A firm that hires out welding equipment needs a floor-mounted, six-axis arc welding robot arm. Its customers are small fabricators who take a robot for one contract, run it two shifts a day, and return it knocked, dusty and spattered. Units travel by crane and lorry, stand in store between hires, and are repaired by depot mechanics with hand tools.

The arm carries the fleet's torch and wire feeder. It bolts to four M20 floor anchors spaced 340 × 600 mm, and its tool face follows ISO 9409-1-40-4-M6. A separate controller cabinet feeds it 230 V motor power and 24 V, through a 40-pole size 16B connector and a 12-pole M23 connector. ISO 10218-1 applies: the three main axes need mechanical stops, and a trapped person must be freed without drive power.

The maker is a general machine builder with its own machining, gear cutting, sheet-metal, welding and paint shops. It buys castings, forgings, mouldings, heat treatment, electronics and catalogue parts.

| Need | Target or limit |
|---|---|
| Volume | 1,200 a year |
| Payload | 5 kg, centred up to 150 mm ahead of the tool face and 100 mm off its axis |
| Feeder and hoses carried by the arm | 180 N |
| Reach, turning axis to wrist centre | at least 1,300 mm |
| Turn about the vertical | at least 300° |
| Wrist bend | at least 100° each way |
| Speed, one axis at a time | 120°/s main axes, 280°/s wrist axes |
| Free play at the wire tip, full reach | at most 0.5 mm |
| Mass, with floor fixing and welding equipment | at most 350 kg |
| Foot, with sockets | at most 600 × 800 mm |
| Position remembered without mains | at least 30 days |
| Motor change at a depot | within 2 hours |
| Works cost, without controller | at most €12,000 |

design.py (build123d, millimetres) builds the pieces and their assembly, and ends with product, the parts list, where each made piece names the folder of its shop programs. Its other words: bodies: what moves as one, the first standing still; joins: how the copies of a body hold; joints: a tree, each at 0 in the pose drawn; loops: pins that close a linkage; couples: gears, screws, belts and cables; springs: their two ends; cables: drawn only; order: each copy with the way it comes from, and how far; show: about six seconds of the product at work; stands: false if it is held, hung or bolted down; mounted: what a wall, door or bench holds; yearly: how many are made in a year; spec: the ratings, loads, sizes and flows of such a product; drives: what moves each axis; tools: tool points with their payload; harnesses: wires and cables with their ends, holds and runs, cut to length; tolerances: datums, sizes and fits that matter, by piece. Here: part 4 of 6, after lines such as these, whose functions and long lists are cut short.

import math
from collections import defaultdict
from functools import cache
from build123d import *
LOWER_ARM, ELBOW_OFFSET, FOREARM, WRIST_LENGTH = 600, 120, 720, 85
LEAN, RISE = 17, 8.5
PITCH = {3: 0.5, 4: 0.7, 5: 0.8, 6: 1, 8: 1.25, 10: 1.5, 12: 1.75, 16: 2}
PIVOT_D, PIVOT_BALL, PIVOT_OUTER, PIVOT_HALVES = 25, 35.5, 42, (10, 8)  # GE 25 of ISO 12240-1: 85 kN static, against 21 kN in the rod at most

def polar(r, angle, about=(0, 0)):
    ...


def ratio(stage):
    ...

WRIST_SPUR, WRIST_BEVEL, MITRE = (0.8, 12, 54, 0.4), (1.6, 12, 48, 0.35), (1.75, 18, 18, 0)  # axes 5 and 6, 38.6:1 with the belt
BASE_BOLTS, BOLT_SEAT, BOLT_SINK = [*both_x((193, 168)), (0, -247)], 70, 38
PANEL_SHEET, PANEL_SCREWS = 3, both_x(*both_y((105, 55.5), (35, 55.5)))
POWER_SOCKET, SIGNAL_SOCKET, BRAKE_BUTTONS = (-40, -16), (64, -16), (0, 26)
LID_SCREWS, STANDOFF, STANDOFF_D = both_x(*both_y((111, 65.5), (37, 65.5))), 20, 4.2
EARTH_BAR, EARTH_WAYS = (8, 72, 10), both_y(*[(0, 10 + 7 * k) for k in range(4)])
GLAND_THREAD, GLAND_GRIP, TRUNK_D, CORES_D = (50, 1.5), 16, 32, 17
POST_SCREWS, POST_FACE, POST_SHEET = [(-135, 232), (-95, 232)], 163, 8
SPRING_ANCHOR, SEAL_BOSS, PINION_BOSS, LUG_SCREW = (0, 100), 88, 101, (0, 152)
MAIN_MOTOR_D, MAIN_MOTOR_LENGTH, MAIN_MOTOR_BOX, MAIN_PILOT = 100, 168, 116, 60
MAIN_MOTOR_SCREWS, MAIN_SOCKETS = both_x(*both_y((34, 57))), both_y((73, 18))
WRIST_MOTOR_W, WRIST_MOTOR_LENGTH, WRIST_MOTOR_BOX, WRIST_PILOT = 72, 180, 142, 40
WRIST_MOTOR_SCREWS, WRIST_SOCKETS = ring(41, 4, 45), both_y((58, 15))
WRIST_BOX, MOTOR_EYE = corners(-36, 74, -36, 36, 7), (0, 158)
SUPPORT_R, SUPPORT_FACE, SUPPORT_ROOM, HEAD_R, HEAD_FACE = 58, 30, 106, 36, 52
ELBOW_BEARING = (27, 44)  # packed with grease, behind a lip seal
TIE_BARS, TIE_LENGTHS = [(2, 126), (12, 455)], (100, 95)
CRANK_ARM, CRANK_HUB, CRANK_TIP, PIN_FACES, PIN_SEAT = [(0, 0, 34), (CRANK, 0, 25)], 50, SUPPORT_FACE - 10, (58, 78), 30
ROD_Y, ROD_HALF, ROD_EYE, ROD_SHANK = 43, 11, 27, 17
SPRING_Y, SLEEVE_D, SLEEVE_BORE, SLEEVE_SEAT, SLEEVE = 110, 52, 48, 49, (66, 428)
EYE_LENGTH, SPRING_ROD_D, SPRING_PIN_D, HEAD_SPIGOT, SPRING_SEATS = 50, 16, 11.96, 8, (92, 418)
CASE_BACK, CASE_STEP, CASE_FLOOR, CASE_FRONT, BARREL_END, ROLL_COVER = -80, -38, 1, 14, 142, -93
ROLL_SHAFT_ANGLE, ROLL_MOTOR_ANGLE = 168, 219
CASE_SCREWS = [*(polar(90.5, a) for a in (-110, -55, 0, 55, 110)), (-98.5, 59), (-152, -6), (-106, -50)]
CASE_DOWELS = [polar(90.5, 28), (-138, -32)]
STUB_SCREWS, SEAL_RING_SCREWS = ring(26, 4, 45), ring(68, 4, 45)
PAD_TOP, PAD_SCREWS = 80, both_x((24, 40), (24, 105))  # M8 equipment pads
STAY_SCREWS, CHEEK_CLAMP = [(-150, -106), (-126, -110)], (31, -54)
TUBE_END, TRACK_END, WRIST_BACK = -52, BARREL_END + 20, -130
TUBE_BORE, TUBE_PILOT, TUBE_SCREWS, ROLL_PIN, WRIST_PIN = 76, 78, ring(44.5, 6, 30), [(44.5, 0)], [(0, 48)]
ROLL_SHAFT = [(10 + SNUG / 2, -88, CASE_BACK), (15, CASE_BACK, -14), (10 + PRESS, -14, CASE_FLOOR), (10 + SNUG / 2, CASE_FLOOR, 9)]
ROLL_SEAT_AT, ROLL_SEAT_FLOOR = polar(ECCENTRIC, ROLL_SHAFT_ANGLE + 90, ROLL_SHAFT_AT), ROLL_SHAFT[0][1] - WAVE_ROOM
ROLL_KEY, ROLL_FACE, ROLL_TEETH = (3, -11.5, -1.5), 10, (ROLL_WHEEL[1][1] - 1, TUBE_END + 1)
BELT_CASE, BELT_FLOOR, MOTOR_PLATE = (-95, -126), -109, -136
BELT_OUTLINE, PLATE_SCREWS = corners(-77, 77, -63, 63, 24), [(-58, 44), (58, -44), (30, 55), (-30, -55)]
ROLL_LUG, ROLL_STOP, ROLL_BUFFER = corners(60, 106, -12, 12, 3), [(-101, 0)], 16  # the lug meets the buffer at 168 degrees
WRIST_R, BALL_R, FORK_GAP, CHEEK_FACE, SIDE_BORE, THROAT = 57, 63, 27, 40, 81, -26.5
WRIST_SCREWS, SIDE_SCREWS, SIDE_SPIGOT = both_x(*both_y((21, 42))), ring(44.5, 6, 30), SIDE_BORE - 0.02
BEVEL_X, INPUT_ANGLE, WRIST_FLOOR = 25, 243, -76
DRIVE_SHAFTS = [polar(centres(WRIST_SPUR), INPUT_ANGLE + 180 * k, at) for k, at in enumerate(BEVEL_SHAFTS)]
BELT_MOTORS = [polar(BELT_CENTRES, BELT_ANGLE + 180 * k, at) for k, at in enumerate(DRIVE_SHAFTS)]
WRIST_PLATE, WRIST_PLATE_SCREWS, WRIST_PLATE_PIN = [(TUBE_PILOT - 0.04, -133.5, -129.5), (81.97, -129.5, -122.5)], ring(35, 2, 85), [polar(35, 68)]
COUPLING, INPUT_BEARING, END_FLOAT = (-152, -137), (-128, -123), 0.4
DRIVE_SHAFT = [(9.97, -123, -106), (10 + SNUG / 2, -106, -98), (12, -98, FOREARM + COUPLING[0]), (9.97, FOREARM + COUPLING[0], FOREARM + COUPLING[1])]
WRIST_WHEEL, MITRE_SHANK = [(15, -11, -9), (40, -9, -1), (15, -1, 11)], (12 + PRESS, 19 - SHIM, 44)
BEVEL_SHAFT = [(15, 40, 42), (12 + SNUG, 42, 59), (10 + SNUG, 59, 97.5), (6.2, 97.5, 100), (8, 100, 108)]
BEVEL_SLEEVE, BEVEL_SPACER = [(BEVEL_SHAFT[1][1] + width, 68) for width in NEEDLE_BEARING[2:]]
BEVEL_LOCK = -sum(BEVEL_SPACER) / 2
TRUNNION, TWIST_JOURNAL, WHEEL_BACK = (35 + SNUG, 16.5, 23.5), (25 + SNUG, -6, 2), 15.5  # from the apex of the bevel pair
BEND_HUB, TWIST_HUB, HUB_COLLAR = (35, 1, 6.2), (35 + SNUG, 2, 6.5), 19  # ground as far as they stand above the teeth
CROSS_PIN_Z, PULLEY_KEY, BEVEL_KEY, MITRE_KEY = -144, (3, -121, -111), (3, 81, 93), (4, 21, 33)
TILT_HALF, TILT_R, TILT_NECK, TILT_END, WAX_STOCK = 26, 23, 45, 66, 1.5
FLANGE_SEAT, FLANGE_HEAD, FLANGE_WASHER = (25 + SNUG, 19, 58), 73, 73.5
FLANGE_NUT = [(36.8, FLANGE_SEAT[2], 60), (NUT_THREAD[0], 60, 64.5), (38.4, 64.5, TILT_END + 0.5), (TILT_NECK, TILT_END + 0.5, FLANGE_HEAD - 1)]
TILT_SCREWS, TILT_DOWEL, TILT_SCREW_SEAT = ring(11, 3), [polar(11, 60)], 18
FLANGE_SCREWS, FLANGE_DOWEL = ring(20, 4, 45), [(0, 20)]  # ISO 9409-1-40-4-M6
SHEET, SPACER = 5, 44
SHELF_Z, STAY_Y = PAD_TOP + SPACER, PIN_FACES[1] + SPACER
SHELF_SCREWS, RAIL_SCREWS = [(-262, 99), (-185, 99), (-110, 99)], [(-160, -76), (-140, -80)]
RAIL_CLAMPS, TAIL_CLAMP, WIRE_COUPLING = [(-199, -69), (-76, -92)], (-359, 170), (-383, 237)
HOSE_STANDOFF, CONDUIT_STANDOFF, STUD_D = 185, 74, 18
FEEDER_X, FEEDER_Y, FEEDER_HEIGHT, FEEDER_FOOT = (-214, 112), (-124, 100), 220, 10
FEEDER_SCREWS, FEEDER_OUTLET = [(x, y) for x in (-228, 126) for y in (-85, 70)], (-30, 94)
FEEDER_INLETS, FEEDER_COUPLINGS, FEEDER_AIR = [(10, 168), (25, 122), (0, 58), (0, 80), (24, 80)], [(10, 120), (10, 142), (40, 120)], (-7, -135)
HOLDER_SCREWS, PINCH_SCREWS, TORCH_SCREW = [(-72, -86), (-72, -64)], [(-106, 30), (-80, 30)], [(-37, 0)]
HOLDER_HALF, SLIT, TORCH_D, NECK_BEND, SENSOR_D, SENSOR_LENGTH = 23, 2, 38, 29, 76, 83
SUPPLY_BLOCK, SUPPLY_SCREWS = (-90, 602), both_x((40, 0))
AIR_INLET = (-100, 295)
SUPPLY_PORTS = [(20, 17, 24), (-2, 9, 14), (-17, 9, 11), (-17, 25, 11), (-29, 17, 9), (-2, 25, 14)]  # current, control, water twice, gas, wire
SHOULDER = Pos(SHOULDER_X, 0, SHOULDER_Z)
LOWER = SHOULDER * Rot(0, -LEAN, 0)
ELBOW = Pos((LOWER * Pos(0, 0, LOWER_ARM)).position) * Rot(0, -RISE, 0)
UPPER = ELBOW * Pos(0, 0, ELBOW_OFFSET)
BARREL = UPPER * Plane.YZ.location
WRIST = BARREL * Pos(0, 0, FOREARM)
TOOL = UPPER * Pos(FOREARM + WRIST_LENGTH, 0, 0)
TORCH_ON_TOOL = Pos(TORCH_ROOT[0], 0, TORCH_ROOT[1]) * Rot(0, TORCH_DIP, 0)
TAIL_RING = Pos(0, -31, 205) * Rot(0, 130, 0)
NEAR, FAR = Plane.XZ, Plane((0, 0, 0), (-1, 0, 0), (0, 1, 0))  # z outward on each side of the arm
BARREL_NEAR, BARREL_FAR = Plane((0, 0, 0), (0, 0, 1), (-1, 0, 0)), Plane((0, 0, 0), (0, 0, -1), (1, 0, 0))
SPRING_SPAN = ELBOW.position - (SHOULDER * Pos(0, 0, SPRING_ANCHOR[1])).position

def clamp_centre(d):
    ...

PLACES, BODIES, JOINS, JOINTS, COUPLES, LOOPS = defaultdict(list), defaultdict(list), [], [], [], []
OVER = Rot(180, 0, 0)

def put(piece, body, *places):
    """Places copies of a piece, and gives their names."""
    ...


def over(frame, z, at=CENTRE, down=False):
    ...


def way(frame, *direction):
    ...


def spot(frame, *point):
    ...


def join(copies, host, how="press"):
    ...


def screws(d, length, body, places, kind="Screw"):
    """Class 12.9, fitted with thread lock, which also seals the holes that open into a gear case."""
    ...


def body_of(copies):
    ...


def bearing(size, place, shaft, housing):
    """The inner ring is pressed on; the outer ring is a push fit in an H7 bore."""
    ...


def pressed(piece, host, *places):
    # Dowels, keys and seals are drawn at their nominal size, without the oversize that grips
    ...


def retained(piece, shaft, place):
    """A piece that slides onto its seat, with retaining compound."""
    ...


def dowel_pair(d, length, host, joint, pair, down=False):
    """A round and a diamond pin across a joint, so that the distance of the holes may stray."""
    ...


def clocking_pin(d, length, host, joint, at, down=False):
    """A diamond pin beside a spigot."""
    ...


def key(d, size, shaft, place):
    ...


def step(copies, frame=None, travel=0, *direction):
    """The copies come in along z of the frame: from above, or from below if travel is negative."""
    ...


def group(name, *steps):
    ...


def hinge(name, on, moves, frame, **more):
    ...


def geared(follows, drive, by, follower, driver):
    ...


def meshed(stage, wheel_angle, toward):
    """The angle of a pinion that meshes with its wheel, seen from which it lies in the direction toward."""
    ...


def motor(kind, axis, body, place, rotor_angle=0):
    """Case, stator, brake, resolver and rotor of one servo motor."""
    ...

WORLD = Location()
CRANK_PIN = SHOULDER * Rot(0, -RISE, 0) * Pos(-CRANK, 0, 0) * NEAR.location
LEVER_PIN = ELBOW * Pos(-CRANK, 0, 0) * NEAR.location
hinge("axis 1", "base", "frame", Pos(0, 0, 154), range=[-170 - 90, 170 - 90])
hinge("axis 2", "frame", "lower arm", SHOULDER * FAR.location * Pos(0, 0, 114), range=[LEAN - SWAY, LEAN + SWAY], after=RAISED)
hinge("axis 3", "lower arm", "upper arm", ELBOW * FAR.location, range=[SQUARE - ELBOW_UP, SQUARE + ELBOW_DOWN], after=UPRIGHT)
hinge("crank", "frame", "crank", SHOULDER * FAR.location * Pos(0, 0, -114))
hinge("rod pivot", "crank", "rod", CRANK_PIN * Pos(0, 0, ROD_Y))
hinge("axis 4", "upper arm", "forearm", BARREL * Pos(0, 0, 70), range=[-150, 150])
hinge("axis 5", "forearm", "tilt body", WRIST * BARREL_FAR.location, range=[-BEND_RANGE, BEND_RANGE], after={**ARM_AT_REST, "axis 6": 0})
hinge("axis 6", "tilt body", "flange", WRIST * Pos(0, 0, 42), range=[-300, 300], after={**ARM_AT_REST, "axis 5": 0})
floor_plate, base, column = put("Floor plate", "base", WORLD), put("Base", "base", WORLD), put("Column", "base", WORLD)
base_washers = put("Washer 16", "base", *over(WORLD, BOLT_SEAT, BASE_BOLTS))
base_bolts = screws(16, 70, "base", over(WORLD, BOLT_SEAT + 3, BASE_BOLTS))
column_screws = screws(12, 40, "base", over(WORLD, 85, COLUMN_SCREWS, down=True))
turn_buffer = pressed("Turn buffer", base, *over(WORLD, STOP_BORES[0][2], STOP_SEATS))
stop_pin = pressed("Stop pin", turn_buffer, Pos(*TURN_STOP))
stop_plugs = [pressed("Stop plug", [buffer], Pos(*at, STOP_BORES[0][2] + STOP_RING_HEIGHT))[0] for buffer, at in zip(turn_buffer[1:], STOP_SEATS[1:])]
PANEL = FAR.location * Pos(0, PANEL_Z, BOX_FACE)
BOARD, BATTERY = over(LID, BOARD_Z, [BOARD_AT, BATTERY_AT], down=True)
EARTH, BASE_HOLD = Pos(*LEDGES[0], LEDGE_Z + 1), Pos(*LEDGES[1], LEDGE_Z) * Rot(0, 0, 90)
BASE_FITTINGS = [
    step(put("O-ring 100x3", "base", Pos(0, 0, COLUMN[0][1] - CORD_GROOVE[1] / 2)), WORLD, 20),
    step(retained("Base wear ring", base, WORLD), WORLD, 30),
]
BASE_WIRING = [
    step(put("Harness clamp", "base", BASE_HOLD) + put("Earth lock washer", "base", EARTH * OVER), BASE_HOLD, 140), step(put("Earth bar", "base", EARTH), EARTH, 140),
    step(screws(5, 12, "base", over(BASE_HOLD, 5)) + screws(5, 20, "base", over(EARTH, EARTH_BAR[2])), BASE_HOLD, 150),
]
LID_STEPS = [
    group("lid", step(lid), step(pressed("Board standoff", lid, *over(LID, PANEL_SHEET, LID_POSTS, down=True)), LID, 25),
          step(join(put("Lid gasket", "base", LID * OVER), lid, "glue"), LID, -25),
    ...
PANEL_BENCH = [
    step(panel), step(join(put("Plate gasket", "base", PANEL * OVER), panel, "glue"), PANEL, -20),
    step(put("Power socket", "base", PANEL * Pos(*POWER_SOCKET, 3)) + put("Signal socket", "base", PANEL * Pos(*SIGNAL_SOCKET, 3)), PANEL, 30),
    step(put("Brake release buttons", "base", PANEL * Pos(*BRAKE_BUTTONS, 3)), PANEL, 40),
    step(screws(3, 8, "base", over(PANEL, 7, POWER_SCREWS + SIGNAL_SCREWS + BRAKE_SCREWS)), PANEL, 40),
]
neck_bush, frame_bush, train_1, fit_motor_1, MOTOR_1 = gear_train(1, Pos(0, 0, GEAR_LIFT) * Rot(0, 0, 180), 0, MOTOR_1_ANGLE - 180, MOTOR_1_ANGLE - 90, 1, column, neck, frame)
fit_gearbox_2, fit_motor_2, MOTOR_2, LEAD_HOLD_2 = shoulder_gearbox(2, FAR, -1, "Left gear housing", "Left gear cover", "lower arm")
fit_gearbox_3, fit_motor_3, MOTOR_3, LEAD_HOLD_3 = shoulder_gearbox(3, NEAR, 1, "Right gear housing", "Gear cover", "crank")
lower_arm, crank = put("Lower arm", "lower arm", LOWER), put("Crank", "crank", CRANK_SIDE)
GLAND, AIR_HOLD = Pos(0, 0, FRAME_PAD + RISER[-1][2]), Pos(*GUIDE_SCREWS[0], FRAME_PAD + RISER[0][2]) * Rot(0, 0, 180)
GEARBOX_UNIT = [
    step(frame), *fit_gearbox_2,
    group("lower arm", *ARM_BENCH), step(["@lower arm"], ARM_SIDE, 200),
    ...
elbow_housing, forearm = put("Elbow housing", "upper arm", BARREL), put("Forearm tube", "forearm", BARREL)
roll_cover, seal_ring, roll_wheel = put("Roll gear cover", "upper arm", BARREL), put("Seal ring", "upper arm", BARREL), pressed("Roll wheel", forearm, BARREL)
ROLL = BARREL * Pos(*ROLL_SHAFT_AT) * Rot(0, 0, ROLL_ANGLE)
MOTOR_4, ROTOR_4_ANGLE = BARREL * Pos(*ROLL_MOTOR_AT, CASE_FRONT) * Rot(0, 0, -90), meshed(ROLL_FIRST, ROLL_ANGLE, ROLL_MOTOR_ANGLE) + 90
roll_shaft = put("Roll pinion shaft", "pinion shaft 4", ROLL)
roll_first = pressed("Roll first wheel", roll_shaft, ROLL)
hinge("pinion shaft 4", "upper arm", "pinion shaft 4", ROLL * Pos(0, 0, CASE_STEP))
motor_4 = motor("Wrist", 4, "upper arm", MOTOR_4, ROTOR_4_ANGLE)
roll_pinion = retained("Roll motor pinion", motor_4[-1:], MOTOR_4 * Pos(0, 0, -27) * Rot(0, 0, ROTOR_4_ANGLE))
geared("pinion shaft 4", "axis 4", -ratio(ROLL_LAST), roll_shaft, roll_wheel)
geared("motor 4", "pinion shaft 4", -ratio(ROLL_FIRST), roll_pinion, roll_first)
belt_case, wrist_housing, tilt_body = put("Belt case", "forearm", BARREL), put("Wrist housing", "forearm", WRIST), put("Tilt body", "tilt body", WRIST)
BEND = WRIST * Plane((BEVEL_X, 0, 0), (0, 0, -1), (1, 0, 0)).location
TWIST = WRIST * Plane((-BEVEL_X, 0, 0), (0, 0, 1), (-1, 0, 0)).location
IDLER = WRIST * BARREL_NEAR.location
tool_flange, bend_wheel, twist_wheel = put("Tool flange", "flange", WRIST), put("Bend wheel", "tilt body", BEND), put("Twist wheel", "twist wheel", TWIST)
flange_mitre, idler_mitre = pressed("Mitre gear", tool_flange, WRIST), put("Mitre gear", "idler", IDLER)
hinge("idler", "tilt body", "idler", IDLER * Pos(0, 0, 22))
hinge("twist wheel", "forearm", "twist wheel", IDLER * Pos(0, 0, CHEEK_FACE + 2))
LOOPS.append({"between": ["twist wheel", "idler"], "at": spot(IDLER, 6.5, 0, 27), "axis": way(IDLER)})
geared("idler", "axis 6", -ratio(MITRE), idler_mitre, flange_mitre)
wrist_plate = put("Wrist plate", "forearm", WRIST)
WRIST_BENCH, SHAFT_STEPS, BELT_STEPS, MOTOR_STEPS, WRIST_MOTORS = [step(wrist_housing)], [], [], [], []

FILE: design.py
for k, (axis, driver, crown) in enumerate(((5, "axis 5", bend_wheel), (6, "twist wheel", twist_wheel))):
    bevel_body, shaft_body = f"bevel shaft {axis}", f"drive shaft {axis}"
    half = Rot(0, 0, 180 * k)
    back = WRIST * half * Pos(BEVEL_X, 0, 0) * OVER
    line = BARREL * half * Pos(*DRIVE_SHAFTS[0]) * Rot(0, 0, meshed(WRIST_SPUR, 0, INPUT_ANGLE))
    flange = BARREL * half * Pos(*BELT_MOTORS[0], MOTOR_PLATE) * Rot(0, 0, 90) * OVER
    lock = WRIST * half * Pos(BEVEL_X + 12.95 + 16, 0, BEVEL_LOCK) * Rot(0, 90, 0)
    bevel, shaft = put("Bevel pinion", bevel_body, back), put("Drive shaft", shaft_body, line)
    spur = pressed("Wrist wheel", bevel, back * Pos(0, 0, 11 - WRIST_FLOOR))
    inlet = retained("Input pinion", shaft, line * Pos(0, 0, FOREARM))
    hinge(bevel_body, "forearm", bevel_body, back * Pos(0, 0, 60))
    hinge(shaft_body, "forearm", shaft_body, line * Pos(0, 0, -102) * OVER)
    servo = motor("Wrist", axis, "forearm", flange)
    large, small = retained("Shaft pulley", shaft, line), retained("Motor pulley", servo[-1:], flange * OVER * Pos(0, 0, -MOTOR_PLATE))
    belt = put("Toothed belt", "forearm", BARREL * half * Pos(0, 0, -121.5))
    geared(bevel_body, driver, -ratio(WRIST_BEVEL), bevel, crown)
    geared(shaft_body, bevel_body, -ratio(WRIST_SPUR), inlet, spur)
    COUPLES.append({"follows": f"motor {axis}", "drive": shaft_body, "between": small + large, "belt": belt[0]})
    WRIST_MOTORS.append(flange)
    WRIST_BENCH += [
        group(bevel_body, step(bevel), step(bearing("NKIB5901", back * Pos(0, 0, BEVEL_SHAFT[1][1]), bevel, wrist_housing), back, 80),
              step(put("Pinion spacer", "forearm", back) + put("Pinion sleeve", bevel_body, back), back, 70),
              step(bearing("6000", back * Pos(0, 0, BEVEL_SPACER[1]), bevel, wrist_housing), back, 60), step(key(10, BEVEL_KEY, bevel, back), back, 15, 1, 0, 0),
              step(spur, back, 45), step(put("Nut M8, thread lock", bevel_body, back * Pos(0, 0, 98)), back, 20)),
        group(f"input pinion {axis}", step(inlet), step(bearing("6802", line * Pos(0, 0, FOREARM + INPUT_BEARING[0]), inlet, wrist_plate), line, -40),
              step(bearing("626", line * Pos(0, 0, FOREARM + WRIST_FLOOR), inlet, wrist_housing), line, 20)),
        group(f"gears {axis}", step([f"@{bevel_body}"]), step([f"@input pinion {axis}"], WRIST * half, 30, *polar(1, INPUT_ANGLE), 0)),
        step([f"@gears {axis}"], back, 120), step(put("Set screw M6x16", "forearm", lock), lock, 35)]
    SHAFT_STEPS += [step(shaft, line, -30), step(pressed("Slotted pin", inlet, line * Pos(-8, 0, FOREARM + CROSS_PIN_Z) * Rot(0, 90, 0)), line, 25, 1, 0, 0)]
    BELT_STEPS.insert(0, step(bearing("6000", line * Pos(0, 0, DRIVE_SHAFT[1][1]), shaft, belt_case), BARREL, -40))
    BELT_STEPS += [step(key(10, PULLEY_KEY, shaft, line), line, 5, 1, 0, 0), step(large, line, -40), step(belt, BARREL, -30)]
    MOTOR_STEPS += [group(f"motor {axis}", step(servo), step(small, flange, -30)), step([f"@motor {axis}"], flange, 220),
                    step(put("Small washer 4", "forearm", *over(flange, 8, WRIST_MOTOR_SCREWS)), flange, 200),
                    step(screws(4, 16, "forearm", over(flange, 8.5, WRIST_MOTOR_SCREWS), "Painted screw"), flange, 200)]

flange_nut = put("Flange nut", "tilt body", WRIST)
WRIST_BENCH += [
    step(clocking_pin(4, 16, wrist_housing, WRIST * Pos(0, 0, WRIST_PLATE[1][2]), *WRIST_PLATE_PIN, down=True), WRIST, -30),
    step(wrist_plate, WRIST, -40), step(screws(3, 16, "forearm", over(WRIST, WRIST_PLATE[0][1], WRIST_PLATE_SCREWS, down=True)), WRIST, -40),
    group("flange", step(tool_flange),
          group("flange nut", step(flange_nut), step(pressed("Shaft seal 28", flange_nut, WRIST * Pos(0, 0, FLANGE_NUT[-1][2] - 0.5) * OVER), WRIST, 20)), step(["@flange nut"], WRIST, -70),
          step(bearing("6805", WRIST * Pos(0, 0, FLANGE_SEAT[2] - 7), tool_flange, tilt_body), WRIST, -60), step(put("Flange spacer", "tilt body", WRIST), WRIST, -55),
          step(bearing("6805", WRIST * Pos(0, 0, FLANGE_SEAT[1]), tool_flange, tilt_body), WRIST, -20),
          group("flange mitre", step(flange_mitre), step(put("Shim 12x28", "flange", WRIST * Pos(0, 0, MITRE_SHANK[1])), WRIST, 35), step(key(12, MITRE_KEY, flange_mitre, WRIST), WRIST, 15, 1, 0, 0)),
          step(["@flange mitre"], WRIST, -40),
          step(put("Washer 4", "flange", WRIST * Pos(0, 0, FLANGE_WASHER)), WRIST, 20), step(screws(4, 40, "flange", over(WRIST, FLANGE_WASHER + 1.25)), WRIST, 60)),
    group("tilt body", step(tilt_body), step(["@flange"], WRIST, 80)),
    step(pressed("Shaft seal 35", wrist_housing, BEND * Pos(0, 0, FORK_GAP - BEVEL_X)), BEND, 40),
    step(["@tilt body"], WRIST, 100),
    group("bend wheel", step(bend_wheel), step(bearing("61807", BEND * Pos(0, 0, TRUNNION[1]), bend_wheel, wrist_housing), BEND, 30)), step(["@bend wheel"], BEND, 50),
    step(pressed("Dowel 4x16", tilt_body, *over(BEND, BEND_HUB[1] - 8, TILT_DOWEL)), BEND, 50),
    step(screws(5, 25, "tilt body", over(BEND, TILT_SCREW_SEAT, TILT_SCREWS)), BEND, 50),
    group("idler", step(idler_mitre), step(put("Shim 12x28", "idler", IDLER * Pos(0, 0, MITRE_SHANK[1])), IDLER, 35), step(key(12, MITRE_KEY, idler_mitre, IDLER), IDLER, 15, 1, 0, 0),
          group("twist wheel", step(twist_wheel), step(bearing("61807", TWIST * Pos(0, 0, TRUNNION[1]), twist_wheel, wrist_housing), TWIST, 30),
                step(bearing("61807", IDLER * Pos(0, 0, FORK_GAP), twist_wheel, wrist_housing), IDLER, -25),
                step(put("Shim 25x29", "twist wheel", IDLER * Pos(0, 0, TILT_HALF)), IDLER, -20),
                step(bearing("6805", IDLER * Pos(0, 0, FLANGE_SEAT[1]), twist_wheel, tilt_body), IDLER, -20)), step(["@twist wheel"], IDLER, 40)),
    step(["@idler"], IDLER, 60),
]
for side in (BARREL_FAR, BARREL_NEAR):
    outward = WRIST * side.location
    cap = put("Wrist cap", "forearm", outward)
    WRIST_BENCH += [step(put("Shim 43x47", "forearm", outward * Pos(0, 0, BEVEL_X + TRUNNION[2])), outward, 20), step(cap, outward, 30),  # on flange sealant
                    step(screws(3, 8, "forearm", over(outward, CHEEK_FACE + 2, SIDE_SCREWS), "Painted screw"), outward, 30),
                    step(pressed("End plug", cap, outward * Pos(0, 0, CHEEK_FACE + 9.5)), outward, 20)]
WRIST_BENCH += [*SHAFT_STEPS, step(clocking_pin(4, 16, wrist_housing, WRIST * Pos(0, 0, WRIST_BACK), *WRIST_PIN, down=True), WRIST, -30)]

ROLL_SEAT, REAR_BEARING = BARREL * Pos(*ROLL_SEAT_AT) * Rot(0, 0, ROLL_SHAFT_ANGLE), BARREL * Pos(0, 0, CASE_FLOOR)
# The front bearing of axis 4 is warmed and dropped on the tube, and goes into the housing with it. The rear one slides on from behind, up to the housing's shoulder.
UPPER_BENCH = [
    step(elbow_housing), step(retained("Roll eccentric bush", elbow_housing, ROLL_SEAT * Pos(0, 0, ROLL_SHAFT[-1][2]) * Rot(0, 180, 0)), BARREL, -240),
    group("forearm", step(forearm), step(retained("Tube wear ring", forearm, BARREL), BARREL, -230),
          group("seal ring", step(seal_ring), step(pressed("Shaft seal 110", seal_ring, BARREL * Pos(0, 0, TRACK_END) * OVER), BARREL, 20)), step(["@seal ring"], BARREL, -230),
          step(bearing("61820", BARREL * Pos(0, 0, BARREL_END - 13), forearm, elbow_housing), BARREL, -210),
          step(clocking_pin(4, 16, forearm, BARREL * Pos(0, 0, TUBE_END), *ROLL_PIN, down=True), BARREL, -20)),
    step(["@forearm"], BARREL, 240), step(screws(4, 20, "upper arm", over(BARREL, BARREL_END + 12, SEAL_RING_SCREWS), "Painted screw"), BARREL, 40),
    step(retained("Bearing 61820 inner", forearm, REAR_BEARING) + put("Bearing 61820 outer", "upper arm", REAR_BEARING), BARREL, -240),
    step(put("Tube spacer", "forearm", BARREL), BARREL, -220), step(put("Shim 100x108", "forearm", BARREL * Pos(0, 0, TUBE_END)), BARREL, -170),
    group("pinion shaft 4", step(roll_shaft), step(key(10, ROLL_KEY, roll_shaft, ROLL), ROLL, 15, 1, 0, 0), step(roll_first, ROLL, 35),
          step(bearing("6000", ROLL * Pos(0, 0, CASE_FLOOR), roll_shaft, elbow_housing), ROLL, 20)),
    step(["@pinion shaft 4"], BARREL, -230), step(roll_wheel, BARREL, -170),
    step(bearing("6000", ROLL * Pos(0, 0, ROLL_SHAFT[0][1]), roll_shaft, roll_cover), ROLL, -130),
    step(dowel_pair(4, 16, elbow_housing, BARREL * Pos(0, 0, CASE_BACK), CASE_DOWELS, down=True), BARREL, -140),
    group("roll cover", step(roll_cover), step(pressed("Shaft seal 100", roll_cover, BARREL * Pos(0, 0, CASE_BACK - 10)), BARREL, 25),
          step(retained("Roll eccentric bush", roll_cover, ROLL_SEAT * Pos(0, 0, ROLL_SEAT_FLOOR)), BARREL, 25),
          step(put("Wave spring", "upper arm", ROLL * Pos(0, 0, ROLL_SHAFT[0][1]) * OVER), BARREL, 25),
          step(put("Roll buffer", "upper arm", *over(BARREL, ROLL_COVER, ROLL_STOP, down=True)), BARREL, -25),
          step(screws(8, 25, "upper arm", over(BARREL, ROLL_COVER - ROLL_BUFFER, ROLL_STOP, down=True), "Painted screw"), BARREL, -40)),
    step(["@roll cover"], BARREL, -140), step(screws(5, 16, "upper arm", over(BARREL, CASE_BACK - 7, CASE_SCREWS, down=True), "Painted screw"), BARREL, -140),
    step(belt_case, BARREL, -130),
    step(screws(6, 65, "forearm", over(BARREL, BELT_FLOOR + 6.5, TUBE_SCREWS, down=True)), BARREL, -180),
    group("wrist", *WRIST_BENCH), step(["@wrist"], WRIST, 760),  # on flange sealant, its two shafts first
    step(screws(6, 25, "forearm", over(WRIST, WRIST_BACK + 14, WRIST_SCREWS), "Painted screw"), WRIST, 240),
    *BELT_STEPS, step(put("Motor plate", "forearm", BARREL), BARREL, -100),
    step(screws(5, 20, "forearm", over(BARREL, MOTOR_PLATE, PLATE_SCREWS, down=True)), BARREL, -100), *MOTOR_STEPS,
    group("motor 4", step(motor_4), step(roll_pinion, MOTOR_4, -30)), step(["@motor 4"], MOTOR_4, 200),
    step(screws(5, 16, "upper arm", over(MOTOR_4, 8, WRIST_MOTOR_SCREWS[:1] + WRIST_MOTOR_SCREWS[2:]), "Painted screw"), MOTOR_4, 200),
]

# ---- Elbow, rod and springs
LINKAGE, SPRING_STEPS, SPRINGS = [], [], []
ROD = Pos(spot(CRANK_PIN, 0, 0, ROD_Y)) * NEAR.location * Rot(0, 0, 90 + LEAN)
rod, rod_pins = put("Parallel rod", "rod", ROD), [["Rod pin-1"], pressed("Rod pin", elbow_housing, LEVER_PIN)]
UPPER_BENCH.append(step(rod_pins[1], LEVER_PIN, 60))
LOOPS.append({"between": ["rod", "upper arm"], "at": spot(LEVER_PIN, 0, 0, ROD_Y), "axis": [0, 1, 0]})


def retainer(body, place):
    """A washer and screw on the end of a pin."""
    return [step(put("Washer 10", body, place), place, 12), step(screws(10, 20, body, over(place, 4)), place, 22)]


for side, name in ((FAR, "left"), (NEAR, "right")):
    outward, anchor = ELBOW * side.location, SHOULDER * side.location * Pos(*SPRING_ANCHOR)
    stub, cone = put("Elbow stub", "upper arm", outward), outward * Pos(0, 0, ELBOW_BEARING[1]) * OVER
    # No anvil reaches a cone in the arm's head, so the stub slides into it, with retaining compound.
    GEARBOX_UNIT += [step(retained("Bearing 32006 inner", stub, cone) + put("Bearing 32006 outer", "lower arm", cone), outward, 40),
                     step(pressed("Shaft seal 38", lower_arm, outward * Pos(0, 0, HEAD_FACE) * OVER), outward, 20)]
    LINKAGE += [step(put("Shim 30x37", "upper arm", outward * Pos(0, 0, ELBOW_BEARING[1])), outward, 50), step(stub, outward, 60),
                step(screws(6, 16, "upper arm", over(outward, PIN_FACES[1] + 4, STUB_SCREWS), "Painted screw"), outward, 50)]
    along = Plane(spot(outward, 0, 0, SPRING_Y), Vector(0, 1, 0).cross(-SPRING_SPAN), -SPRING_SPAN).location
    upper_body, lower_body = f"{name} spring sleeve", f"{name} spring rod"
    sleeve, spring = put("Spring sleeve", upper_body, along), put("Balancing spring", upper_body, along * Pos(0, 0, SPRING_SEATS[0]))
    hinge(f"{name} spring eye", "frame", lower_body, anchor * Pos(0, 0, SPRING_Y))
    JOINTS.append({"name": f"{name} spring stroke", "type": "slide", "on": lower_body, "moves": upper_body, "at": spot(along, 0, 0, SLEEVE[1]), "axis": way(along, 0, 0, -1)})
    LOOPS.append({"between": [upper_body, "upper arm"], "at": spot(along, 0, 0, 0), "axis": [0, 1, 0]})
    SPRINGS.append({"copy": spring[0], "from": [lower_body, spot(along, 0, 0, SPRING_SEATS[0])], "to": [upper_body, spot(along, 0, 0, SPRING_SEATS[1])]})
    guide = put("Spring guide", upper_body, along)
    SPRING_STEPS += [
        group(f"{name} spring", step(sleeve), step(join(put("Spring head", upper_body, along), sleeve, "weld"), along, -20),
              group(f"{name} piston", step(put("Spring rod", lower_body, along)), step(put("Spring plug", lower_body, along), along, -30)),
              step([f"@{name} piston"], along, 360), step(spring, along, 400),
              group(f"{name} guide", step(guide), step(pressed("Guide bush", guide, along), along, 30)), step([f"@{name} guide"], along, 90),
              step(put("Rod end", upper_body, along), along, -35), step(put("Rod end", lower_body, along * Pos(0, 0, SPRING_SPAN.length) * OVER), along, 35)),
        {"put": [f"@{name} spring"], "turn": {"at": spot(anchor, 0, 0, 0), "axis": [0, 1, 0], "angle": 50}, "path": [way(outward, 0, 0, -15), (100, 0, 150)]},
        step(put("Circlip", "frame", anchor * Pos(0, 0, SPRING_Y - 6.12) * Rot(0, 0, 180)), WORLD, 160, 1, 0, 0),
        step(put("Shoulder screw", "upper arm", outward * Pos(0, 0, SPRING_Y - 5)), outward, 100)]
PIVOTS = list(zip((CRANK_PIN, LEVER_PIN), rod_pins))
rod_bearings = [bearing("GE25", at * Pos(0, 0, ROD_Y), pin, rod) for at, pin in PIVOTS]
join([race for _, race in rod_bearings], rod)
LINKAGE += [*[step(put("Rod spacer", body_of(pin), at), at, -30) for at, pin in PIVOTS],
            group("rod", step(rod), *[step(rings, CRANK_PIN, -30) for rings in rod_bearings]), {"put": ["@rod"], "path": [(0, 25, 0), (-120, 0, -30)]},
            *[s for at, pin in PIVOTS for s in retainer(body_of(pin), at * Pos(0, 0, ROD_Y - PIVOT_HALVES[0]) * OVER)], *SPRING_STEPS]

# ---- Welding equipment
STAY, SHELF, POST = UPPER * NEAR.location * Pos(0, 0, STAY_Y), UPPER * Pos(0, 0, SHELF_Z), NEAR.location * Pos(0, 0, -POST_FACE - SPACER - POST_SHEET)
FEEDER, TORCH = SHELF * Pos(0, 0, SHEET), TOOL * TORCH_ON_TOOL
TORCH_SIDE, PLUG = TORCH * NEAR.location, FEEDER * Plane.YZ.location * Pos(*FEEDER_OUTLET, FEEDER_X[1] + 12)
SHELF_POSTS = [(z, x) for x, z in PAD_SCREWS]
CHEEK_HOLD = UPPER * NEAR.location * Pos(*CHEEK_CLAMP, PIN_FACES[1])
RAIL_HOLDS = [at * Rot(0, 0, 175) for at in over(STAY, 2 * SHEET, RAIL_CLAMPS)]
RETURN_HOLD = STAY * Pos(*RAIL_SCREWS[0], 2 * SHEET) * Rot(0, 0, 10)
TAIL_HOLD, POST_HOLD = STAY * Pos(*TAIL_CLAMP) * Rot(0, 0, 65) * OVER, POST * Pos(*SUPPLY_BLOCK, POST_SHEET)
ROLL_HOLD = WRIST_MOTORS[1] * Plane((-WRIST_MOTOR_W / 2, *MOTOR_EYE), (0, 0, 1), (-1, 0, 0)).location


def on_standoff(post, piece, at, length, collar):
    """A fitting that stands off the feeder stay."""
    return [step(put(post, "upper arm", at), at, 30), step(screws(8, 16, "upper arm", over(at, -SHEET, down=True)), at, -30),
            step(put(piece, "upper arm", at), at, 30), step(screws(8, collar + 10, "upper arm", over(at, length + collar)), at, 60)]


EQUIPMENT = [
    step(put("Wrist cable clamp", "forearm", ROLL_HOLD), ROLL_HOLD, 70), step(screws(5, 10, "forearm", over(ROLL_HOLD, 5)), ROLL_HOLD, 70),
    step(put("Elbow cable clamp", "upper arm", CHEEK_HOLD), CHEEK_HOLD, 30), step(screws(5, 12, "upper arm", over(CHEEK_HOLD, 5)), STAY, 40),
    step(put("Spacer", "upper arm", *over(STAY, -SPACER, STAY_SCREWS)), STAY, 100), step(put("Feeder stay", "upper arm", STAY), STAY, 70),
    step(screws(8, 65, "upper arm", over(STAY, SHEET, STAY_SCREWS)), STAY, 110),
    step(put("Spacer", "upper arm", *over(SHELF, -SPACER, SHELF_POSTS)), SHELF, 60), step(put("Feeder shelf", "upper arm", SHELF), SHELF, 180),
    step(screws(8, 65, "upper arm", over(SHELF, SHEET, SHELF_POSTS)), SHELF, 80), step(put("Cable rail", "upper arm", STAY * Pos(0, 0, SHEET)), STAY, 60),
    step(put("Cable clamp", "upper arm", *RAIL_HOLDS) + put("Motor cable clamp", "upper arm", RETURN_HOLD), STAY, 60),
    step(screws(5, 10, "upper arm", over(STAY, 2 * SHEET, SHELF_SCREWS + RAIL_SCREWS[1:]) + over(STAY, 2 * SHEET + 5, RAIL_CLAMPS)) + screws(5, 16, "upper arm", over(RETURN_HOLD, 5)), STAY, 60),
    *on_standoff("Hose standoff", "Hose loop", TAIL_HOLD, HOSE_STANDOFF, 40),
    *on_standoff("Conduit standoff", "Wire coupling", STAY * Pos(*WIRE_COUPLING) * OVER, CONDUIT_STANDOFF, 30),
    step(put("Wire feeder", "upper arm", FEEDER) + put("Feeder drive", "upper arm", FEEDER), FEEDER, 150),
    step(screws(5, 12, "upper arm", over(FEEDER, 7, FEEDER_SCREWS)), FEEDER, 25),
    step(put("Torch cable plug", "upper arm", PLUG), PLUG, 40),
    step(put("Shock sensor", "flange", TOOL), WRIST, 20), step(screws(6, 20, "flange", over(WRIST, WRIST_LENGTH + 10, FLANGE_SCREWS)), WRIST, 170),
    step(put("Torch holder", "flange", TORCH), TORCH_SIDE, 70), step(screws(6, 30, "flange", over(TORCH_SIDE, 17, HOLDER_SCREWS)), TORCH_SIDE, 50),
    step(join(put("Torch body", "flange", TORCH), ["Torch holder-1"], "clamp"), TORCH, 140, -1, 0, 0), step(put("Torch neck", "flange", TORCH), TORCH, 35, 1, 0, 0),
    step(screws(6, 30, "flange", over(TORCH_SIDE, 17, PINCH_SCREWS)) + screws(6, 12, "flange", over(TORCH_SIDE, 23, TORCH_SCREW)), TORCH_SIDE, 50),
]
POST_STEPS = [
    step(put("Spacer", "frame", *over(POST, POST_SHEET, POST_SCREWS)), POST, -60),
    group("hose post", step(put("Hose post", "frame", POST)), step(put("Air fitting", "frame", *over(POST, 0, [AIR_INLET], down=True)), POST, -30),
          step(put("Panel nut", "frame", *over(POST, POST_SHEET, [AIR_INLET])), POST, 20)),
    step(["@hose post"], POST, 150, -1, 0, 0),
    step(screws(8, 65, "frame", over(POST, 0, POST_SCREWS, down=True)), POST, -90),
    step(put("Supply coupling", "frame", POST_HOLD), POST, 20), step(screws(8, 40, "frame", over(POST_HOLD, 32, SUPPLY_SCREWS)), POST, 42),
]

# The harness is drawn in while the connector box is open, and clamped with axis 1 in the middle of its range; the springs go on with a tensioner.
# Last of all the three main gear cases get grade 320 oil: axis 1 over its first wheel, axes 2 and 3 up to their output shafts.
# Elbow bearings, axis 4 and the wrist are packed with grease on the bench.
ORDER = [
    step(floor_plate),
    group("lower robot", *GEARBOX_UNIT, group("base", step(base), step(turn_buffer, WORLD, 50), step(stop_pin, WORLD, 80), step(stop_plugs, WORLD, 20), *BASE_FITTINGS),
          step(["@base"], WORLD, -120), step(column_screws, WORLD, -130)),
    step(["@lower robot"], WORLD, 50), step(base_washers, WORLD, 40),
    *[{"put": [bolt], "path": [(0, 0, 95), (x, y / 2, 0)]} for bolt, (x, y) in zip(base_bolts, BASE_BOLTS)],
    group("upper arm", *UPPER_BENCH), step(["@upper arm"], UPPER, 150), *LINKAGE, *EQUIPMENT, *BASE_WIRING,
    group("connector plate", *PANEL_BENCH), step(["@connector plate"], PANEL, 45), step(screws(5, 12, "base", over(PANEL, PANEL_SHEET, PANEL_SCREWS)), PANEL, 30),
    *LID_STEPS, *POST_STEPS,
]

# ======== Wiring
# The controller stands in a cabinet of its own, with the six drives and the stop circuit that cuts them; the cables end at the base's sockets.
#   Motor phases   drives, 230 V; 6 A (15 A peak) on axes 1 to 3 through 6x1.0 screened, 1.6 A on axes 4 to 6 through 6x0.5 screened; the drives limit winding heat,
#                  and hold the peaks to what the gears bear: 4.5 A on axis 4, 3 A on axis 5, 1 A on axis 6
#   BRAKE1+ to 6+  the controller's brake contactors, with one contact for each axis, so that no feed is joined to another; 24 V, 3.3 A in all;
#                  two cores of each motor cable; each release button feeds its own axis from RELEASE, by a pole that meets that axis's feed behind its contact
#   +24V           the controller's logic supply, 0.3 A, through the signal socket to the measuring board, which makes its own 9, 5 and 3.3 V
#   PE             from the socket's earth contact, which makes first, to the earth bar in the base, and from there a core to the earth contact of each motor's plug;
#                  the motor cables' screens end on the plugs' shells
#   VBAT           7.2 V pack with its own fuse, charged with 30 mA under an 11 V clamp. Without 24 V the board reads on at full rate until all six motors have stood
#                  for 2 s; only then it watches them in pulses, on 0.7 mA, for 1000 hours
#   Resolvers      measuring board J3 (axes 1 to 3) and J4 (axes 4 to 6), through three twisted pairs each; every screen ends on a ground pin
#   Wire feeder    the welding source, 42 V 4 A through the control cable, which also returns the shock sensor's contact; welding current through 70 mm2
# Axis 1 twists the trunk 170 degrees each way over the 260 mm that lie on the axis, 650 degrees a metre. So the cables' jackets end under the gland, and only loose,
# greased, fine-stranded PTFE cores and screened pairs of 2.4 mm pass the column; they bear 1900 and 830 degrees a metre. The air comes in at the hose post, above axis 1.
SIGNAL_NETS, COLOURS = ["+24V", "GND", "TX+", "TX-", "RX+", "RX-"], ["red", "black", "white", "brown", "yellow", "green", "grey"]  # the grey one sleeves a screen's drain wire


def resolver_nets(axis):
    return [f"EXC{(axis + 2) // 3}", "GND", f"SIN{axis}", "VMID", f"COS{axis}", "VMID", "GND"]


def end(copy, by, frame, at, out=(0, 0, -1), **more):
    return {"on": copy, "by": by, "at": spot(frame, *at), "out": way(frame, *out), **more}


def clamped(copy, frame, d):
    return {"by": copy, "at": spot(frame, *clamp_centre(d)), "along": way(frame, 1, 0, 0)}


def led(frame, *points):
    return [spot(frame, *p) for p in points]


POWER_PINS = {str(1 + 10 * row + k): spot(PANEL * Pos(*POWER_SOCKET), 6 * k - 27, 7 * row - 10.5, -5) for row in range(4) for k in range(10)}
POWER_PINS["PE"] = spot(PANEL * Pos(*POWER_SOCKET), -38, 0, -5)
RELEASE_PINS = {str(k): spot(PANEL, BRAKE_BUTTONS[0] + 51 + 3 * k, BRAKE_BUTTONS[1], -21) for k in range(1, 8)}  # axes 1 to 6, and the common feed
EARTH_PINS = {str(k): spot(EARTH, -EARTH_BAR[0] / 2, y, EARTH_BAR[2] / 2) for k, (_, y) in enumerate(sorted(EARTH_WAYS, reverse=True), 1)}
ENDS = {
    "power": end("Power socket-1", "solder", PANEL, (*POWER_SOCKET, -5), pins=POWER_PINS),
    "signal": end("Signal socket-1", "solder", PANEL, (*SIGNAL_SOCKET, -5), row=(1, 0, 0), pitch=3),
    "button": end("Brake release buttons-1", "solder", PANEL, (BRAKE_BUTTONS[0] + 63, BRAKE_BUTTONS[1], -21), pins=RELEASE_PINS),
    "earth": end("Earth bar-1", "ferrule", EARTH, (-EARTH_BAR[0] / 2, 0, EARTH_BAR[2] / 2), (-1, 0, 0), pins=EARTH_PINS),
    "jackets": {"by": "strip", "at": spot(GLAND, 0, 0, -18), "along": (0, 0, 1), "body": "frame"},
    "air in": end("Air fitting-1", "fitting", POST, (*AIR_INLET, 15), (0, 0, 1), after="Supply coupling-1"),
    "air out": end("Wire feeder-1", "fitting", FEEDER, (*FEEDER_AIR, 4), after="Torch cable plug-1"),
    "battery": end("Battery-1", "lead", BATTERY, (23.6, 20, 20), (1, 0, 0), row=(0, 1, 0), pitch=3),
    **{ref: {"board": "Measuring board-1", "ref": ref, "keyed": "by the length of its branch"} for ref in ("J1", "J2", "J3", "J4")},
}
MOTORS = [("Main", 1, MOTOR_1), ("Main", 2, MOTOR_2), ("Main", 3, MOTOR_3), ("Wrist", 1, MOTOR_4), ("Wrist", 2, WRIST_MOTORS[0]), ("Wrist", 3, WRIST_MOTORS[1])]
MOTOR_CABLES, LOOSE_CORES = [], []
for k, (kind, number, flange) in enumerate(MOTORS):
    sockets, z, plug, size, d, amps, brake = (MAIN_SOCKETS, MAIN_MOTOR_BOX, "M17 7", "1.0", 9, 6, 0.7) if kind == "Main" else (WRIST_SOCKETS, WRIST_MOTOR_BOX, "M12 power 6", "0.5", 7.4, 1.6, 0.4)
    axis = k + 1
    ENDS[f"motor {axis}"] = end(f"{kind} motor-{number}", plug, flange, (*sockets[0], z - 4), keyed=f"label R3.MP{axis}")
    ENDS[f"resolver {axis}"] = end(f"{kind} motor-{number}", "M12 8", flange, (*sockets[1], z - 4), keyed=f"label R3.FB{axis}")
    # Net, the plug's contact, colour, amps; the last contact of each plug is its earth
    cores = [(f"U{axis}", "1", "brown", amps), (f"V{axis}", "2", "black", amps), (f"W{axis}", "3", "grey", amps), (f"BRAKE{axis}+", "4", "red", brake), ("BRAKE-", "5", "blue", brake),
             ("PE", plug[-1], "green-yellow", 0)]
    windings = [(net, str(7 * (k % 3) + pin), str(36 + 7 * k + pin), str(pin), COLOURS[pin - 1]) for pin, net in enumerate(resolver_nets(axis), 1)]
    LOOSE_CORES += [[net, f"earth.{1 + axis}" if net == "PE" else f"power.{6 * k + n}", f"jackets.{6 * k + n}", f"{size} mm2 PTFE flex 600 V {colour}", load]
                    for n, (net, _, colour, load) in enumerate(cores, 1)]
    LOOSE_CORES.append([f"BRAKE{axis}+", f"power.{6 * axis}", f"button.{axis}", "0.5 mm2 PTFE flex 600 V red", brake])
    MOTOR_CABLES += [
        {"kind": f"6x{size} screened torsion robot cable", "d": d, "from": "jackets", "to": f"motor {axis}",
         "cores": [[net, str(6 * k + n), contact, colour, load] for n, (net, contact, colour, load) in enumerate(cores, 1)]},
        {"kind": "7x0.14 screened torsion robot cable", "d": 5, "from": "jackets", "to": f"resolver {axis}",
         "cores": [[net, middle, contact, colour, 0.03] for net, _, middle, contact, colour in windings]},
        *[{"kind": f"{len(pair)}x0.14 screened PTFE torsion robot cable", "d": 2.4, "from": f"J{3 + k // 3}", "to": "jackets",
           "cores": [[net, pin, middle, colour, 0.03] for net, pin, middle, _, colour in pair]} for pair in (windings[:2], windings[2:4], windings[4:])]]

ARM_HARNESS = {
    "name": "Manipulator", "after": "Hose loop-1",
    "ends": {name: e for name, e in ENDS.items() if name not in ("signal", "battery", "J1", "J2")},
    "holds": {
        "base": clamped("Harness clamp-1", BASE_HOLD, CORES_D),
        "gland": {"by": "Harness gland-1", "at": spot(GLAND, 0, 0, GLAND_GRIP), "along": (0, 0, 1)},
        "riser": {**clamped("Air hose clamp-1", AIR_HOLD, 8), "after": "Supply coupling-1"},
        "left": clamped("Lead clamp-1", LEAD_HOLD_2, 14), "right": clamped("Lead clamp-2", LEAD_HOLD_3, 14),
        **{name: {"tie": f"Tie bar {TIE_LENGTHS[k]}-1", "at": spot(LOWER, TIE_BARS[k][0] + side * 14.5, y, TIE_BARS[k][1]), "along": way(LOWER)} for k, (name, side, y) in enumerate((("foot", 1, 20), ("head", -1, 10)))},
        "cheek": clamped("Elbow cable clamp-1", CHEEK_HOLD, 22), "roll": clamped("Wrist cable clamp-1", ROLL_HOLD, 16),
        "rail end": clamped("Cable clamp-1", RAIL_HOLDS[0], 19), "rail": clamped("Cable clamp-2", RAIL_HOLDS[1], 19),
        "return": clamped("Motor cable clamp-1", RETURN_HOLD, 13),
    },

    "runs": [
        {"via": ["power", 215, (25, 290, 68), (-25, 280, 60), (-65, 275, 60), "base"], "cover": "ties"}, {"via": ["earth", 230, (30, 235, 48), (-30, 270, 50), (-65, 272, 58), "base"], "cover": "ties"},
        ["button", 165, (-100, 285, 95), "base"],
        {"via": ["J3", 250, (0, 205, 95), (-25, 255, 95), (-60, 280, 75), "base"], "cover": "ties"}, {"via": ["J4", 310, (62, 205, 90), (0, 245, 85), (-55, 282, 70), "base"], "cover": "ties"},
        ["base", 525, (-62, 150, 45), (-33, 72, 38), (-8, 18, 50), (0, 0, 110), "jackets", 34, "gland"],
        ["air in", 210, (-92, 120, 292), (-45, 64, 285), "riser", 420, (45, 52, 305), (48, 34, 370), (58, 30, 435), (105, 26, 478), *led(LOWER, (5, 20, 50)), "foot"],
        ["gland", 420, (-45, 0, 405), (-130, 5, 345), (-175, 15, 290), "motor 1"],
        ["gland", 355, (-40, 8, 395), (-130, 15, 335), (-190, 40, 285), "resolver 1"],
        ["gland", 265, (-20, 25, 410), (-60, 75, 395), "left"], ["gland", 350, (-45, -8, 400), (-110, -15, 350), (-125, -60, 335), (-100, -110, 360), "right"],
        ["left", 138, "motor 2"], ["left", 170, "resolver 2"], ["right", 163, "motor 3"], ["right", 145, "resolver 3"],
        ["gland", 390, (25, 12, 420), (105, 20, 475), *led(LOWER, (5, 20, 50)), "foot"], {"via": ["foot", 337, "head"], "cover": "ties"},
        ["head", 365, *led(LOWER, (30, 0, 500), (80, -25, 505)), *led(UPPER, (115, -70, -140), (85, -88, -90)), "cheek", 130, "rail", 128, "rail end"],
        ["cheek", 310, *led(UPPER, (-15, -125, -70), (-40, -170, -25), (-42, -170, 45), (-15, -142, 100)), "air out"],
        ["rail end", 290, *led(UPPER, (-262, -155, -85), (-245, -160, -145), (-200, -148, -120)), "return"],
        *[["return", 278, *led(UPPER, (-70, y, -104), (20, y + 8, -82)), name] for name, y in (("motor 4", -150), ("resolver 4", -156))],
        ["rail end", 555, *led(UPPER, (-255, -140, -90), (-290, -115, -170), (-360, -70, -165), (-385, -40, -60), (-360, -25, 20)), "roll"],
        *[["roll", 220, *led(BARREL, (-25, 45, -225), (x - 40, 62, -178), (x - 5, 69, -195)), name] for name, x in (("motor 5", 54), ("resolver 5", 24))],
        *[["roll", length, *led(BARREL, (-35, 38, -240), (-80, 25, -185), (-86, -35, -160), (x - 12, -66, -180)), name] for name, x, length in (("motor 6", -54, 305), ("resolver 6", -24, 335))],
    ],
    "wires": [["RELEASE", "power.37", "button.7", "0.75 mm2 orange", 3.3],
              ["PE", "power.PE", "earth.1", "1.5 mm2 green-yellow"], *LOOSE_CORES],
    "cables": [*MOTOR_CABLES, {"kind": "white PU hose 8x5", "d": 8, "from": "air in", "to": "air out"}],
}


def board_lead(name, start, ref, length, nets):
    return {"name": name, "after": "Hose loop-1", "ends": {start: ENDS[start], ref: ENDS[ref]}, "runs": [{"via": [start, length, ref], "cover": "twisted"}],
            "wires": [[net, f"{start}.{pin}", f"{ref}.{pin}", f"AWG24 {COLOURS[pin - 1]}", 0.3] for pin, net in enumerate(nets, 1)]}


def torch_lead(name, kind, coupling, z, length, *points):
    by = "fitting" if "hose" in kind else "lead"
    ends = {"feeder": end("Wire feeder-1", by, FEEDER, (FEEDER_X[1] + 22, *FEEDER_COUPLINGS[coupling]), (1, 0, 0)), "plug": end("Torch cable plug-1", by, PLUG, (0, 17.5, z), (0, 1, 0))}
    return {"name": name, "ends": ends, "runs": [["feeder", length, *led(UPPER, *points), "plug"]], "cables": [{"kind": kind, "d": 7, "from": "feeder", "to": "plug"}]}


# Kind, diameter, free length at the feeder and at the post
SUPPLIES = {"current": ("1x70 flex welding cable", 20, 240, 620), "control": ("10x1.0 robot cable", 16, 215, 590),
            "flow": ("black water hose", 13, 215, 560), "return": ("black water hose", 13, 215, 560), "gas": ("black gas hose", 10, 205, 535)}
SUPPLY_HARNESS = {
    "name": "Welding supply",
    "ends": {},
    "holds": {"tail": {"by": "Hose loop-1", "at": spot(TAIL_HOLD * TAIL_RING, 0, 0, 0), "along": way(TAIL_HOLD * TAIL_RING)}, "split": {"at": (-190, 320, 520), "along": (-0.6, -1, 0.4)}},
    "runs": [{"via": ["tail", 1720, (-480, 270, 1110), (-370, 540, 820), (-200, 700, 520), (-110, 520, 400), "split"], "cover": "sleeve"}],
    "cables": [{"kind": kind, "d": d, "from": name, "to": f"{name} in"} for name, (kind, d, *_) in SUPPLIES.items()],
}
for (name, (kind, d, upper, lower)), inlet, (x, z, _) in zip(SUPPLIES.items(), FEEDER_INLETS, SUPPLY_PORTS):
    by = "fitting" if "hose" in kind else "lead"
    SUPPLY_HARNESS["ends"] |= {name: end("Wire feeder-1", by, FEEDER, (FEEDER_X[0] - 14, *inlet), (-1, 0, 0)), f"{name} in": end("Supply coupling-1", by, POST_HOLD, (x, 17, z), (0, 1, 0))}
    SUPPLY_HARNESS["runs"] += [[name, upper, "tail"], ["split", lower, (-195, 250, 640), (-140 + x / 2, 225, 505 + lower / 2), f"{name} in"]]
HARNESSES = [
    ARM_HARNESS, board_lead("Serial link", "signal", "J1", 160, SIGNAL_NETS), board_lead("Battery lead", "battery", "J2", 65, ["VBAT", "GND"]), SUPPLY_HARNESS,
    torch_lead("Water flow", "blue PU hose 7x4", 0, 182, 235, (210, 12, 232), (265, 0, 285)),
    torch_lead("Water return", "blue PU hose 7x4", 1, 98, 220, (190, 10, 310), (235, -15, 320)),
    torch_lead("Sensor lead", "grey 3x0.75 cable", 2, 215, 265, (240, 30, 240), (305, 0, 285)),
    {"name": "Shock sensor lead", "runs": [["sensor", 190, *led(TORCH, (-70, 45, -60), (-100, 45, -10)), "torch"]], "cables": [{"kind": "2x0.25 cable", "d": 4, "from": "sensor", "to": "torch"}],
     "ends": {"sensor": end("Shock sensor-1", "lead", TOOL, (55, SENSOR_D / 2, 0), (0, 1, 0)), "torch": end("Torch body-1", "lead", TORCH, (-135, 24, 0), (0, 1, 0))}},
]


def through(body, frame, *points):
    return [[body, spot(frame, *p[:3]), *([way(frame, *p[3])] if p[3:] else [])] for p in points]


# The wire conduit, the bare welding wire and the torch's hose. The hose is sold with the torch, and carries current, gas, water and wire; it is only drawn
# It has 1120 mm free
WIRE_Y, WIRE_Z, AHEAD = FEEDER_OUTLET[0], SHELF_Z + SHEET + FEEDER_OUTLET[1], (1, 0, 0)
CABLES = [
    {"d": 13, "finish": "black rubber", "through": [
        *through("frame", POST_HOLD, (SUPPLY_PORTS[5][0], 17, SUPPLY_PORTS[5][1], (0, 1, 0))), *through("frame", WORLD, (-110, 200, 760), (-175, 260, 690), (-265, 370, 590), (-430, 330, 770)),
        *through("upper arm", UPPER, (-530, 90, -70), (-538, -25, 135), (WIRE_COUPLING[0] - 80, WIRE_Y, WIRE_Z, AHEAD))]},
    {"d": 1.2, "finish": "copper", "through": through("upper arm", UPPER, (WIRE_COUPLING[0] + 10, WIRE_Y, WIRE_Z, AHEAD), (FEEDER_X[0] - 14, WIRE_Y, WIRE_Z, AHEAD))},
    {"d": 32, "finish": "#3a352e rubber", "through": [
        *through("upper arm", PLUG, (0, 0, 274, (0, 0, 1))), *through("upper arm", UPPER, (490, -110, 120), (525, -180, 40), (580, -265, -5), (665, -340, 0), (735, -370, 60), (775, -345, 145)),
        *through("flange", UPPER, (790, -275, 200), (795, -165, 225)), *through("flange", TORCH, (-205, 0, 0, AHEAD))]},
]
# ======== The pieces
IRON, ALUMINIUM, GEAR_STEEL, MILD_STEEL = "cast iron", "aluminium 6061-T6", "case-hardening steel 16MnCr5", "mild steel S235"
ORANGE, BLACK = "#f47216 paint", "#1c1a17 paint"
STEEL, BEARING_STEEL = {"material": "steel C45", "finish": "steel"}, {"material": "bearing steel 100Cr6", "finish": "steel"}
RUBBER, PLASTIC = {"material": "rubber NBR", "finish": "black rubber"}, {"material": "PA6", "finish": "black plastic"}
MAIN_MOTOR = "AC servo motor 1.5 kW, 4.8 N m, 3000 rpm, with pinion, resolver and 24 V brake 9 N m"
WRIST_MOTOR = "AC servo motor 300 W, 0.95 N m, 3000 rpm, with resolver and 24 V brake 1.3 N m"
FEEDER_UNIT, TORCH_UNIT = "four-roll wire feeder 42 V with gas valve", "MIG/MAG robot torch 350 A"


def thread(male, d, start, end, pitch=None):
    return {"male": male, "d": d, "pitch": pitch or PITCH[d], "from": start, "to": end}


def axial_thread(male, d, z0, z1, pitch=None):
    return thread(male, d, (0, 0, z0), (0, 0, z1), pitch)


def made(material, finish, *names):
    return {name: {"folder": name.lower().replace(" ", "_"), "material": material, "finish": finish} for name in names}


PIECES = {
    **made(IRON, ORANGE, "Base", "Bearing neck", "Frame", "Left gear housing", "Right gear housing", "Bearing cap", "Lower arm"),
    **made("ductile iron", ORANGE, "Crank"),
    **made("aluminium A356", ORANGE, "Gear cover", "Left gear cover", "Parallel rod", "Elbow housing", "Roll gear cover", "Wrist housing"),
    **made(ALUMINIUM, ORANGE, "Forearm tube", "Seal ring", "Belt case", "Motor plate", "Wrist cap", "Cable riser"),
    **made(ALUMINIUM, "aluminium", "Tube spacer", "Motor pulley", "Shaft pulley", "Wrist plate"),
    **made(ALUMINIUM, BLACK, "Torch holder", "Hose standoff", "Conduit standoff"),
    **made(GEAR_STEEL, "steel", "Column", "Output shaft", "Pinion shaft", "First wheel", "Roll wheel", "Roll pinion shaft", "Roll first wheel", "Roll motor pinion", "Input pinion", "Wrist wheel", "Bevel pinion", "Bend wheel", "Twist wheel", "Mitre gear"),
    **made(GEAR_STEEL, "steel", "Base wear ring", "Tube wear ring"),
    **made("steel C45", "steel", "Drive shaft", "Pinion spacer", "Pinion sleeve", "Flange spacer", "Spring plug", "Eccentric bush", "Roll eccentric bush"),
    **made("steel C45", "zinc steel", "Spring rod", "Spring pin", "Rod spacer"),
    **made("steel C45", ORANGE, "Rod pin", "Elbow stub", "Tilt body", "Flange nut", "Tool flange"),
    **made(MILD_STEEL, ORANGE, "Spring head", "Spring sleeve", "Spring guide", "Lifting lug", "Cable rail", "Connector plate", "Service lid"),
    **made("alloy steel 42CrMo4", ORANGE, "Stop pin"),
    **made("steel DC01", "steel", "Foot shim"),
    **made("foam", "black rubber", "Lid gasket", "Plate gasket"),
    **made(MILD_STEEL, BLACK, "Feeder shelf", "Spacer", "Stop shoe"),
    **made("structural steel S355", BLACK, "Feeder stay", "Hose post"),
    **made(MILD_STEEL, "#3f382c paint", "Floor plate"),
    **made("spring steel", "blackened steel", "Balancing spring"),
    **made("FR4", "green plastic", "Measuring board"),
    "Main motor": {"bought": MAIN_MOTOR, "material": ALUMINIUM, "finish": ORANGE, "grams": 1900},
    "Main motor stator": {"bought": MAIN_MOTOR, "material": "electrical steel M270-35A", "finish": "copper", "grams": 2300},
    "Main motor brake": {"bought": MAIN_MOTOR, **STEEL, "grams": 1100},
    "Main motor resolver": {"bought": MAIN_MOTOR, **STEEL, "grams": 200},
    "Main motor rotor": {"bought": MAIN_MOTOR, **STEEL, "grams": 1400},
    "Wrist motor": {"bought": WRIST_MOTOR, "material": ALUMINIUM, "finish": ORANGE, "grams": 850, "threads": [thread(False, 5, (-36, *MOTOR_EYE), (-29, *MOTOR_EYE))]},
    "Wrist motor stator": {"bought": WRIST_MOTOR, "material": "electrical steel M270-35A", "finish": "copper", "grams": 950},
    "Wrist motor brake": {"bought": WRIST_MOTOR, **STEEL, "grams": 350},
    "Wrist motor resolver": {"bought": WRIST_MOTOR, **STEEL, "grams": 90},
    "Wrist motor rotor": {"bought": WRIST_MOTOR, **STEEL, "grams": 540},
    "Toothed belt": {"bought": "toothed belt HTD 200-5M-9", "material": "rubber CR", "finish": "black rubber"},
    "Rod end": {"bought": "rod end ISO 12240-4 SI 12, female M12", "material": "steel C45", "finish": ORANGE, "threads": [axial_thread(False, 12, EYE_LENGTH, EYE_LENGTH - 23)]},
    "Oil plug": {"bought": "screw plug DIN 908 M16x1.5", "material": "steel C45", "finish": ORANGE, "threads": [axial_thread(True, 16, 0, -12, 1.5)]},
    "Damper": {"bought": "rubber buffer 40x24x18 with steel insert", **RUBBER},
    "Turn buffer": {"bought": "polyurethane spring 80x21x40, 90 Shore A", "material": "rubber PUR", "finish": "#f47216 rubber"},
    "Roll buffer": {"bought": "rubber buffer sleeve 18x8x16 with steel core", **RUBBER},
    "End plug": {"bought": "sealing cap 36x5", **RUBBER},
    "Stop plug": {"bought": "rubber plug for a 21 mm hole", **RUBBER},
    "Guide bush": {"bought": "PTFE-lined plain bush ISO 3547 16x18x20", "material": "sintered bronze", "finish": "bronze"},
    "Wave spring": {"bought": "wave spring washer for a 6000 bearing, 25.8x21x0.3, 2.5 high", "material": "spring steel", "finish": "blackened steel", "flexible": True},
    "Tie bar 100": {"bought": "ISO2338 8x100", "finish": ORANGE},
    "Tie bar 95": {"bought": "ISO2338 8x95", "finish": ORANGE},
    "Board standoff": {"bought": "blind self-clinching standoff M3x20", "material": "steel C45", "finish": "zinc steel", "threads": [axial_thread(False, 3, STANDOFF, STANDOFF - 9.5)]},
    "Earth bar": {"bought": "earth terminal bar, 8 screw terminals", "material": "brass C360", "finish": "brass"},
    "Earth lock washer": {"bought": "serrated lock washer DIN 6798 A 5.3", "material": "spring steel", "finish": "zinc steel"},
    "Slotted pin": {"bought": "slotted spring pin ISO 8752 3x16", "material": "spring steel", "finish": "steel"},
    "Small washer 4": {"bought": "small washer ISO 7092 4.3x8x0.5", **STEEL},
    "Plug washer": {"bought": "sealing ring DIN 7603 A 16x20x1.5", "material": "copper", "finish": "copper"},
    "O-ring 64x2": {"bought": "ORING 64x2", **RUBBER},
    "O-ring 75x3": {"bought": "ORING 75x3", **RUBBER},
    "O-ring 100x3": {"bought": "ORING 100x3", **RUBBER},
    "Shim 12x28": {"bought": "shim ring 12x28, from a set in steps of 0.025", **STEEL},
    "Shim 25x29": {"bought": "shim ring 25x29, from a set in steps of 0.025", **STEEL},
    "Shim 30x37": {"bought": "shim ring 30x37, from a set in steps of 0.025", **STEEL},
    "Shim 37x47": {"bought": "shim ring 37x47, from a set in steps of 0.025", **STEEL},
    "Shim 43x47": {"bought": "shim ring 43x47, from a set in steps of 0.025", **STEEL},
    "Shim 72x80": {"bought": "shim ring 72x80, from a set in steps of 0.025", **STEEL},
    "Shim 100x108": {"bought": "shim ring 100x108, from a set in steps of 0.025", **STEEL},
    "Shim 110x123": {"bought": "shim ring 110x123, from a set in steps of 0.025", **STEEL},
    "Nut M8, thread lock": {"bought": "ISO4032 M8"},
    "Circlip": {"bought": "DIN6799 9"},
    "Shoulder screw": {"bought": "shoulder screw ISO 7379 12x10 M10", "material": "steel C45", "finish": "blackened steel", "threads": [axial_thread(True, 10, 0, -16)]},
    "Washer 4": {"bought": "large washer 4.3x15x1.25", **STEEL},
    "Washer 10": {"bought": "heavy washer DIN 6340 10.5x28x4, hardened", "material": "steel C45", "finish": "blackened steel"},
    "Washer 16": {"bought": "ISO7089 M16"},
    "Harness clamp": {"bought": "cushioned cable clamp 17", **PLASTIC},
    "Cable clamp": {"bought": "cable clamp 19", "material": "PA6", "finish": ORANGE},
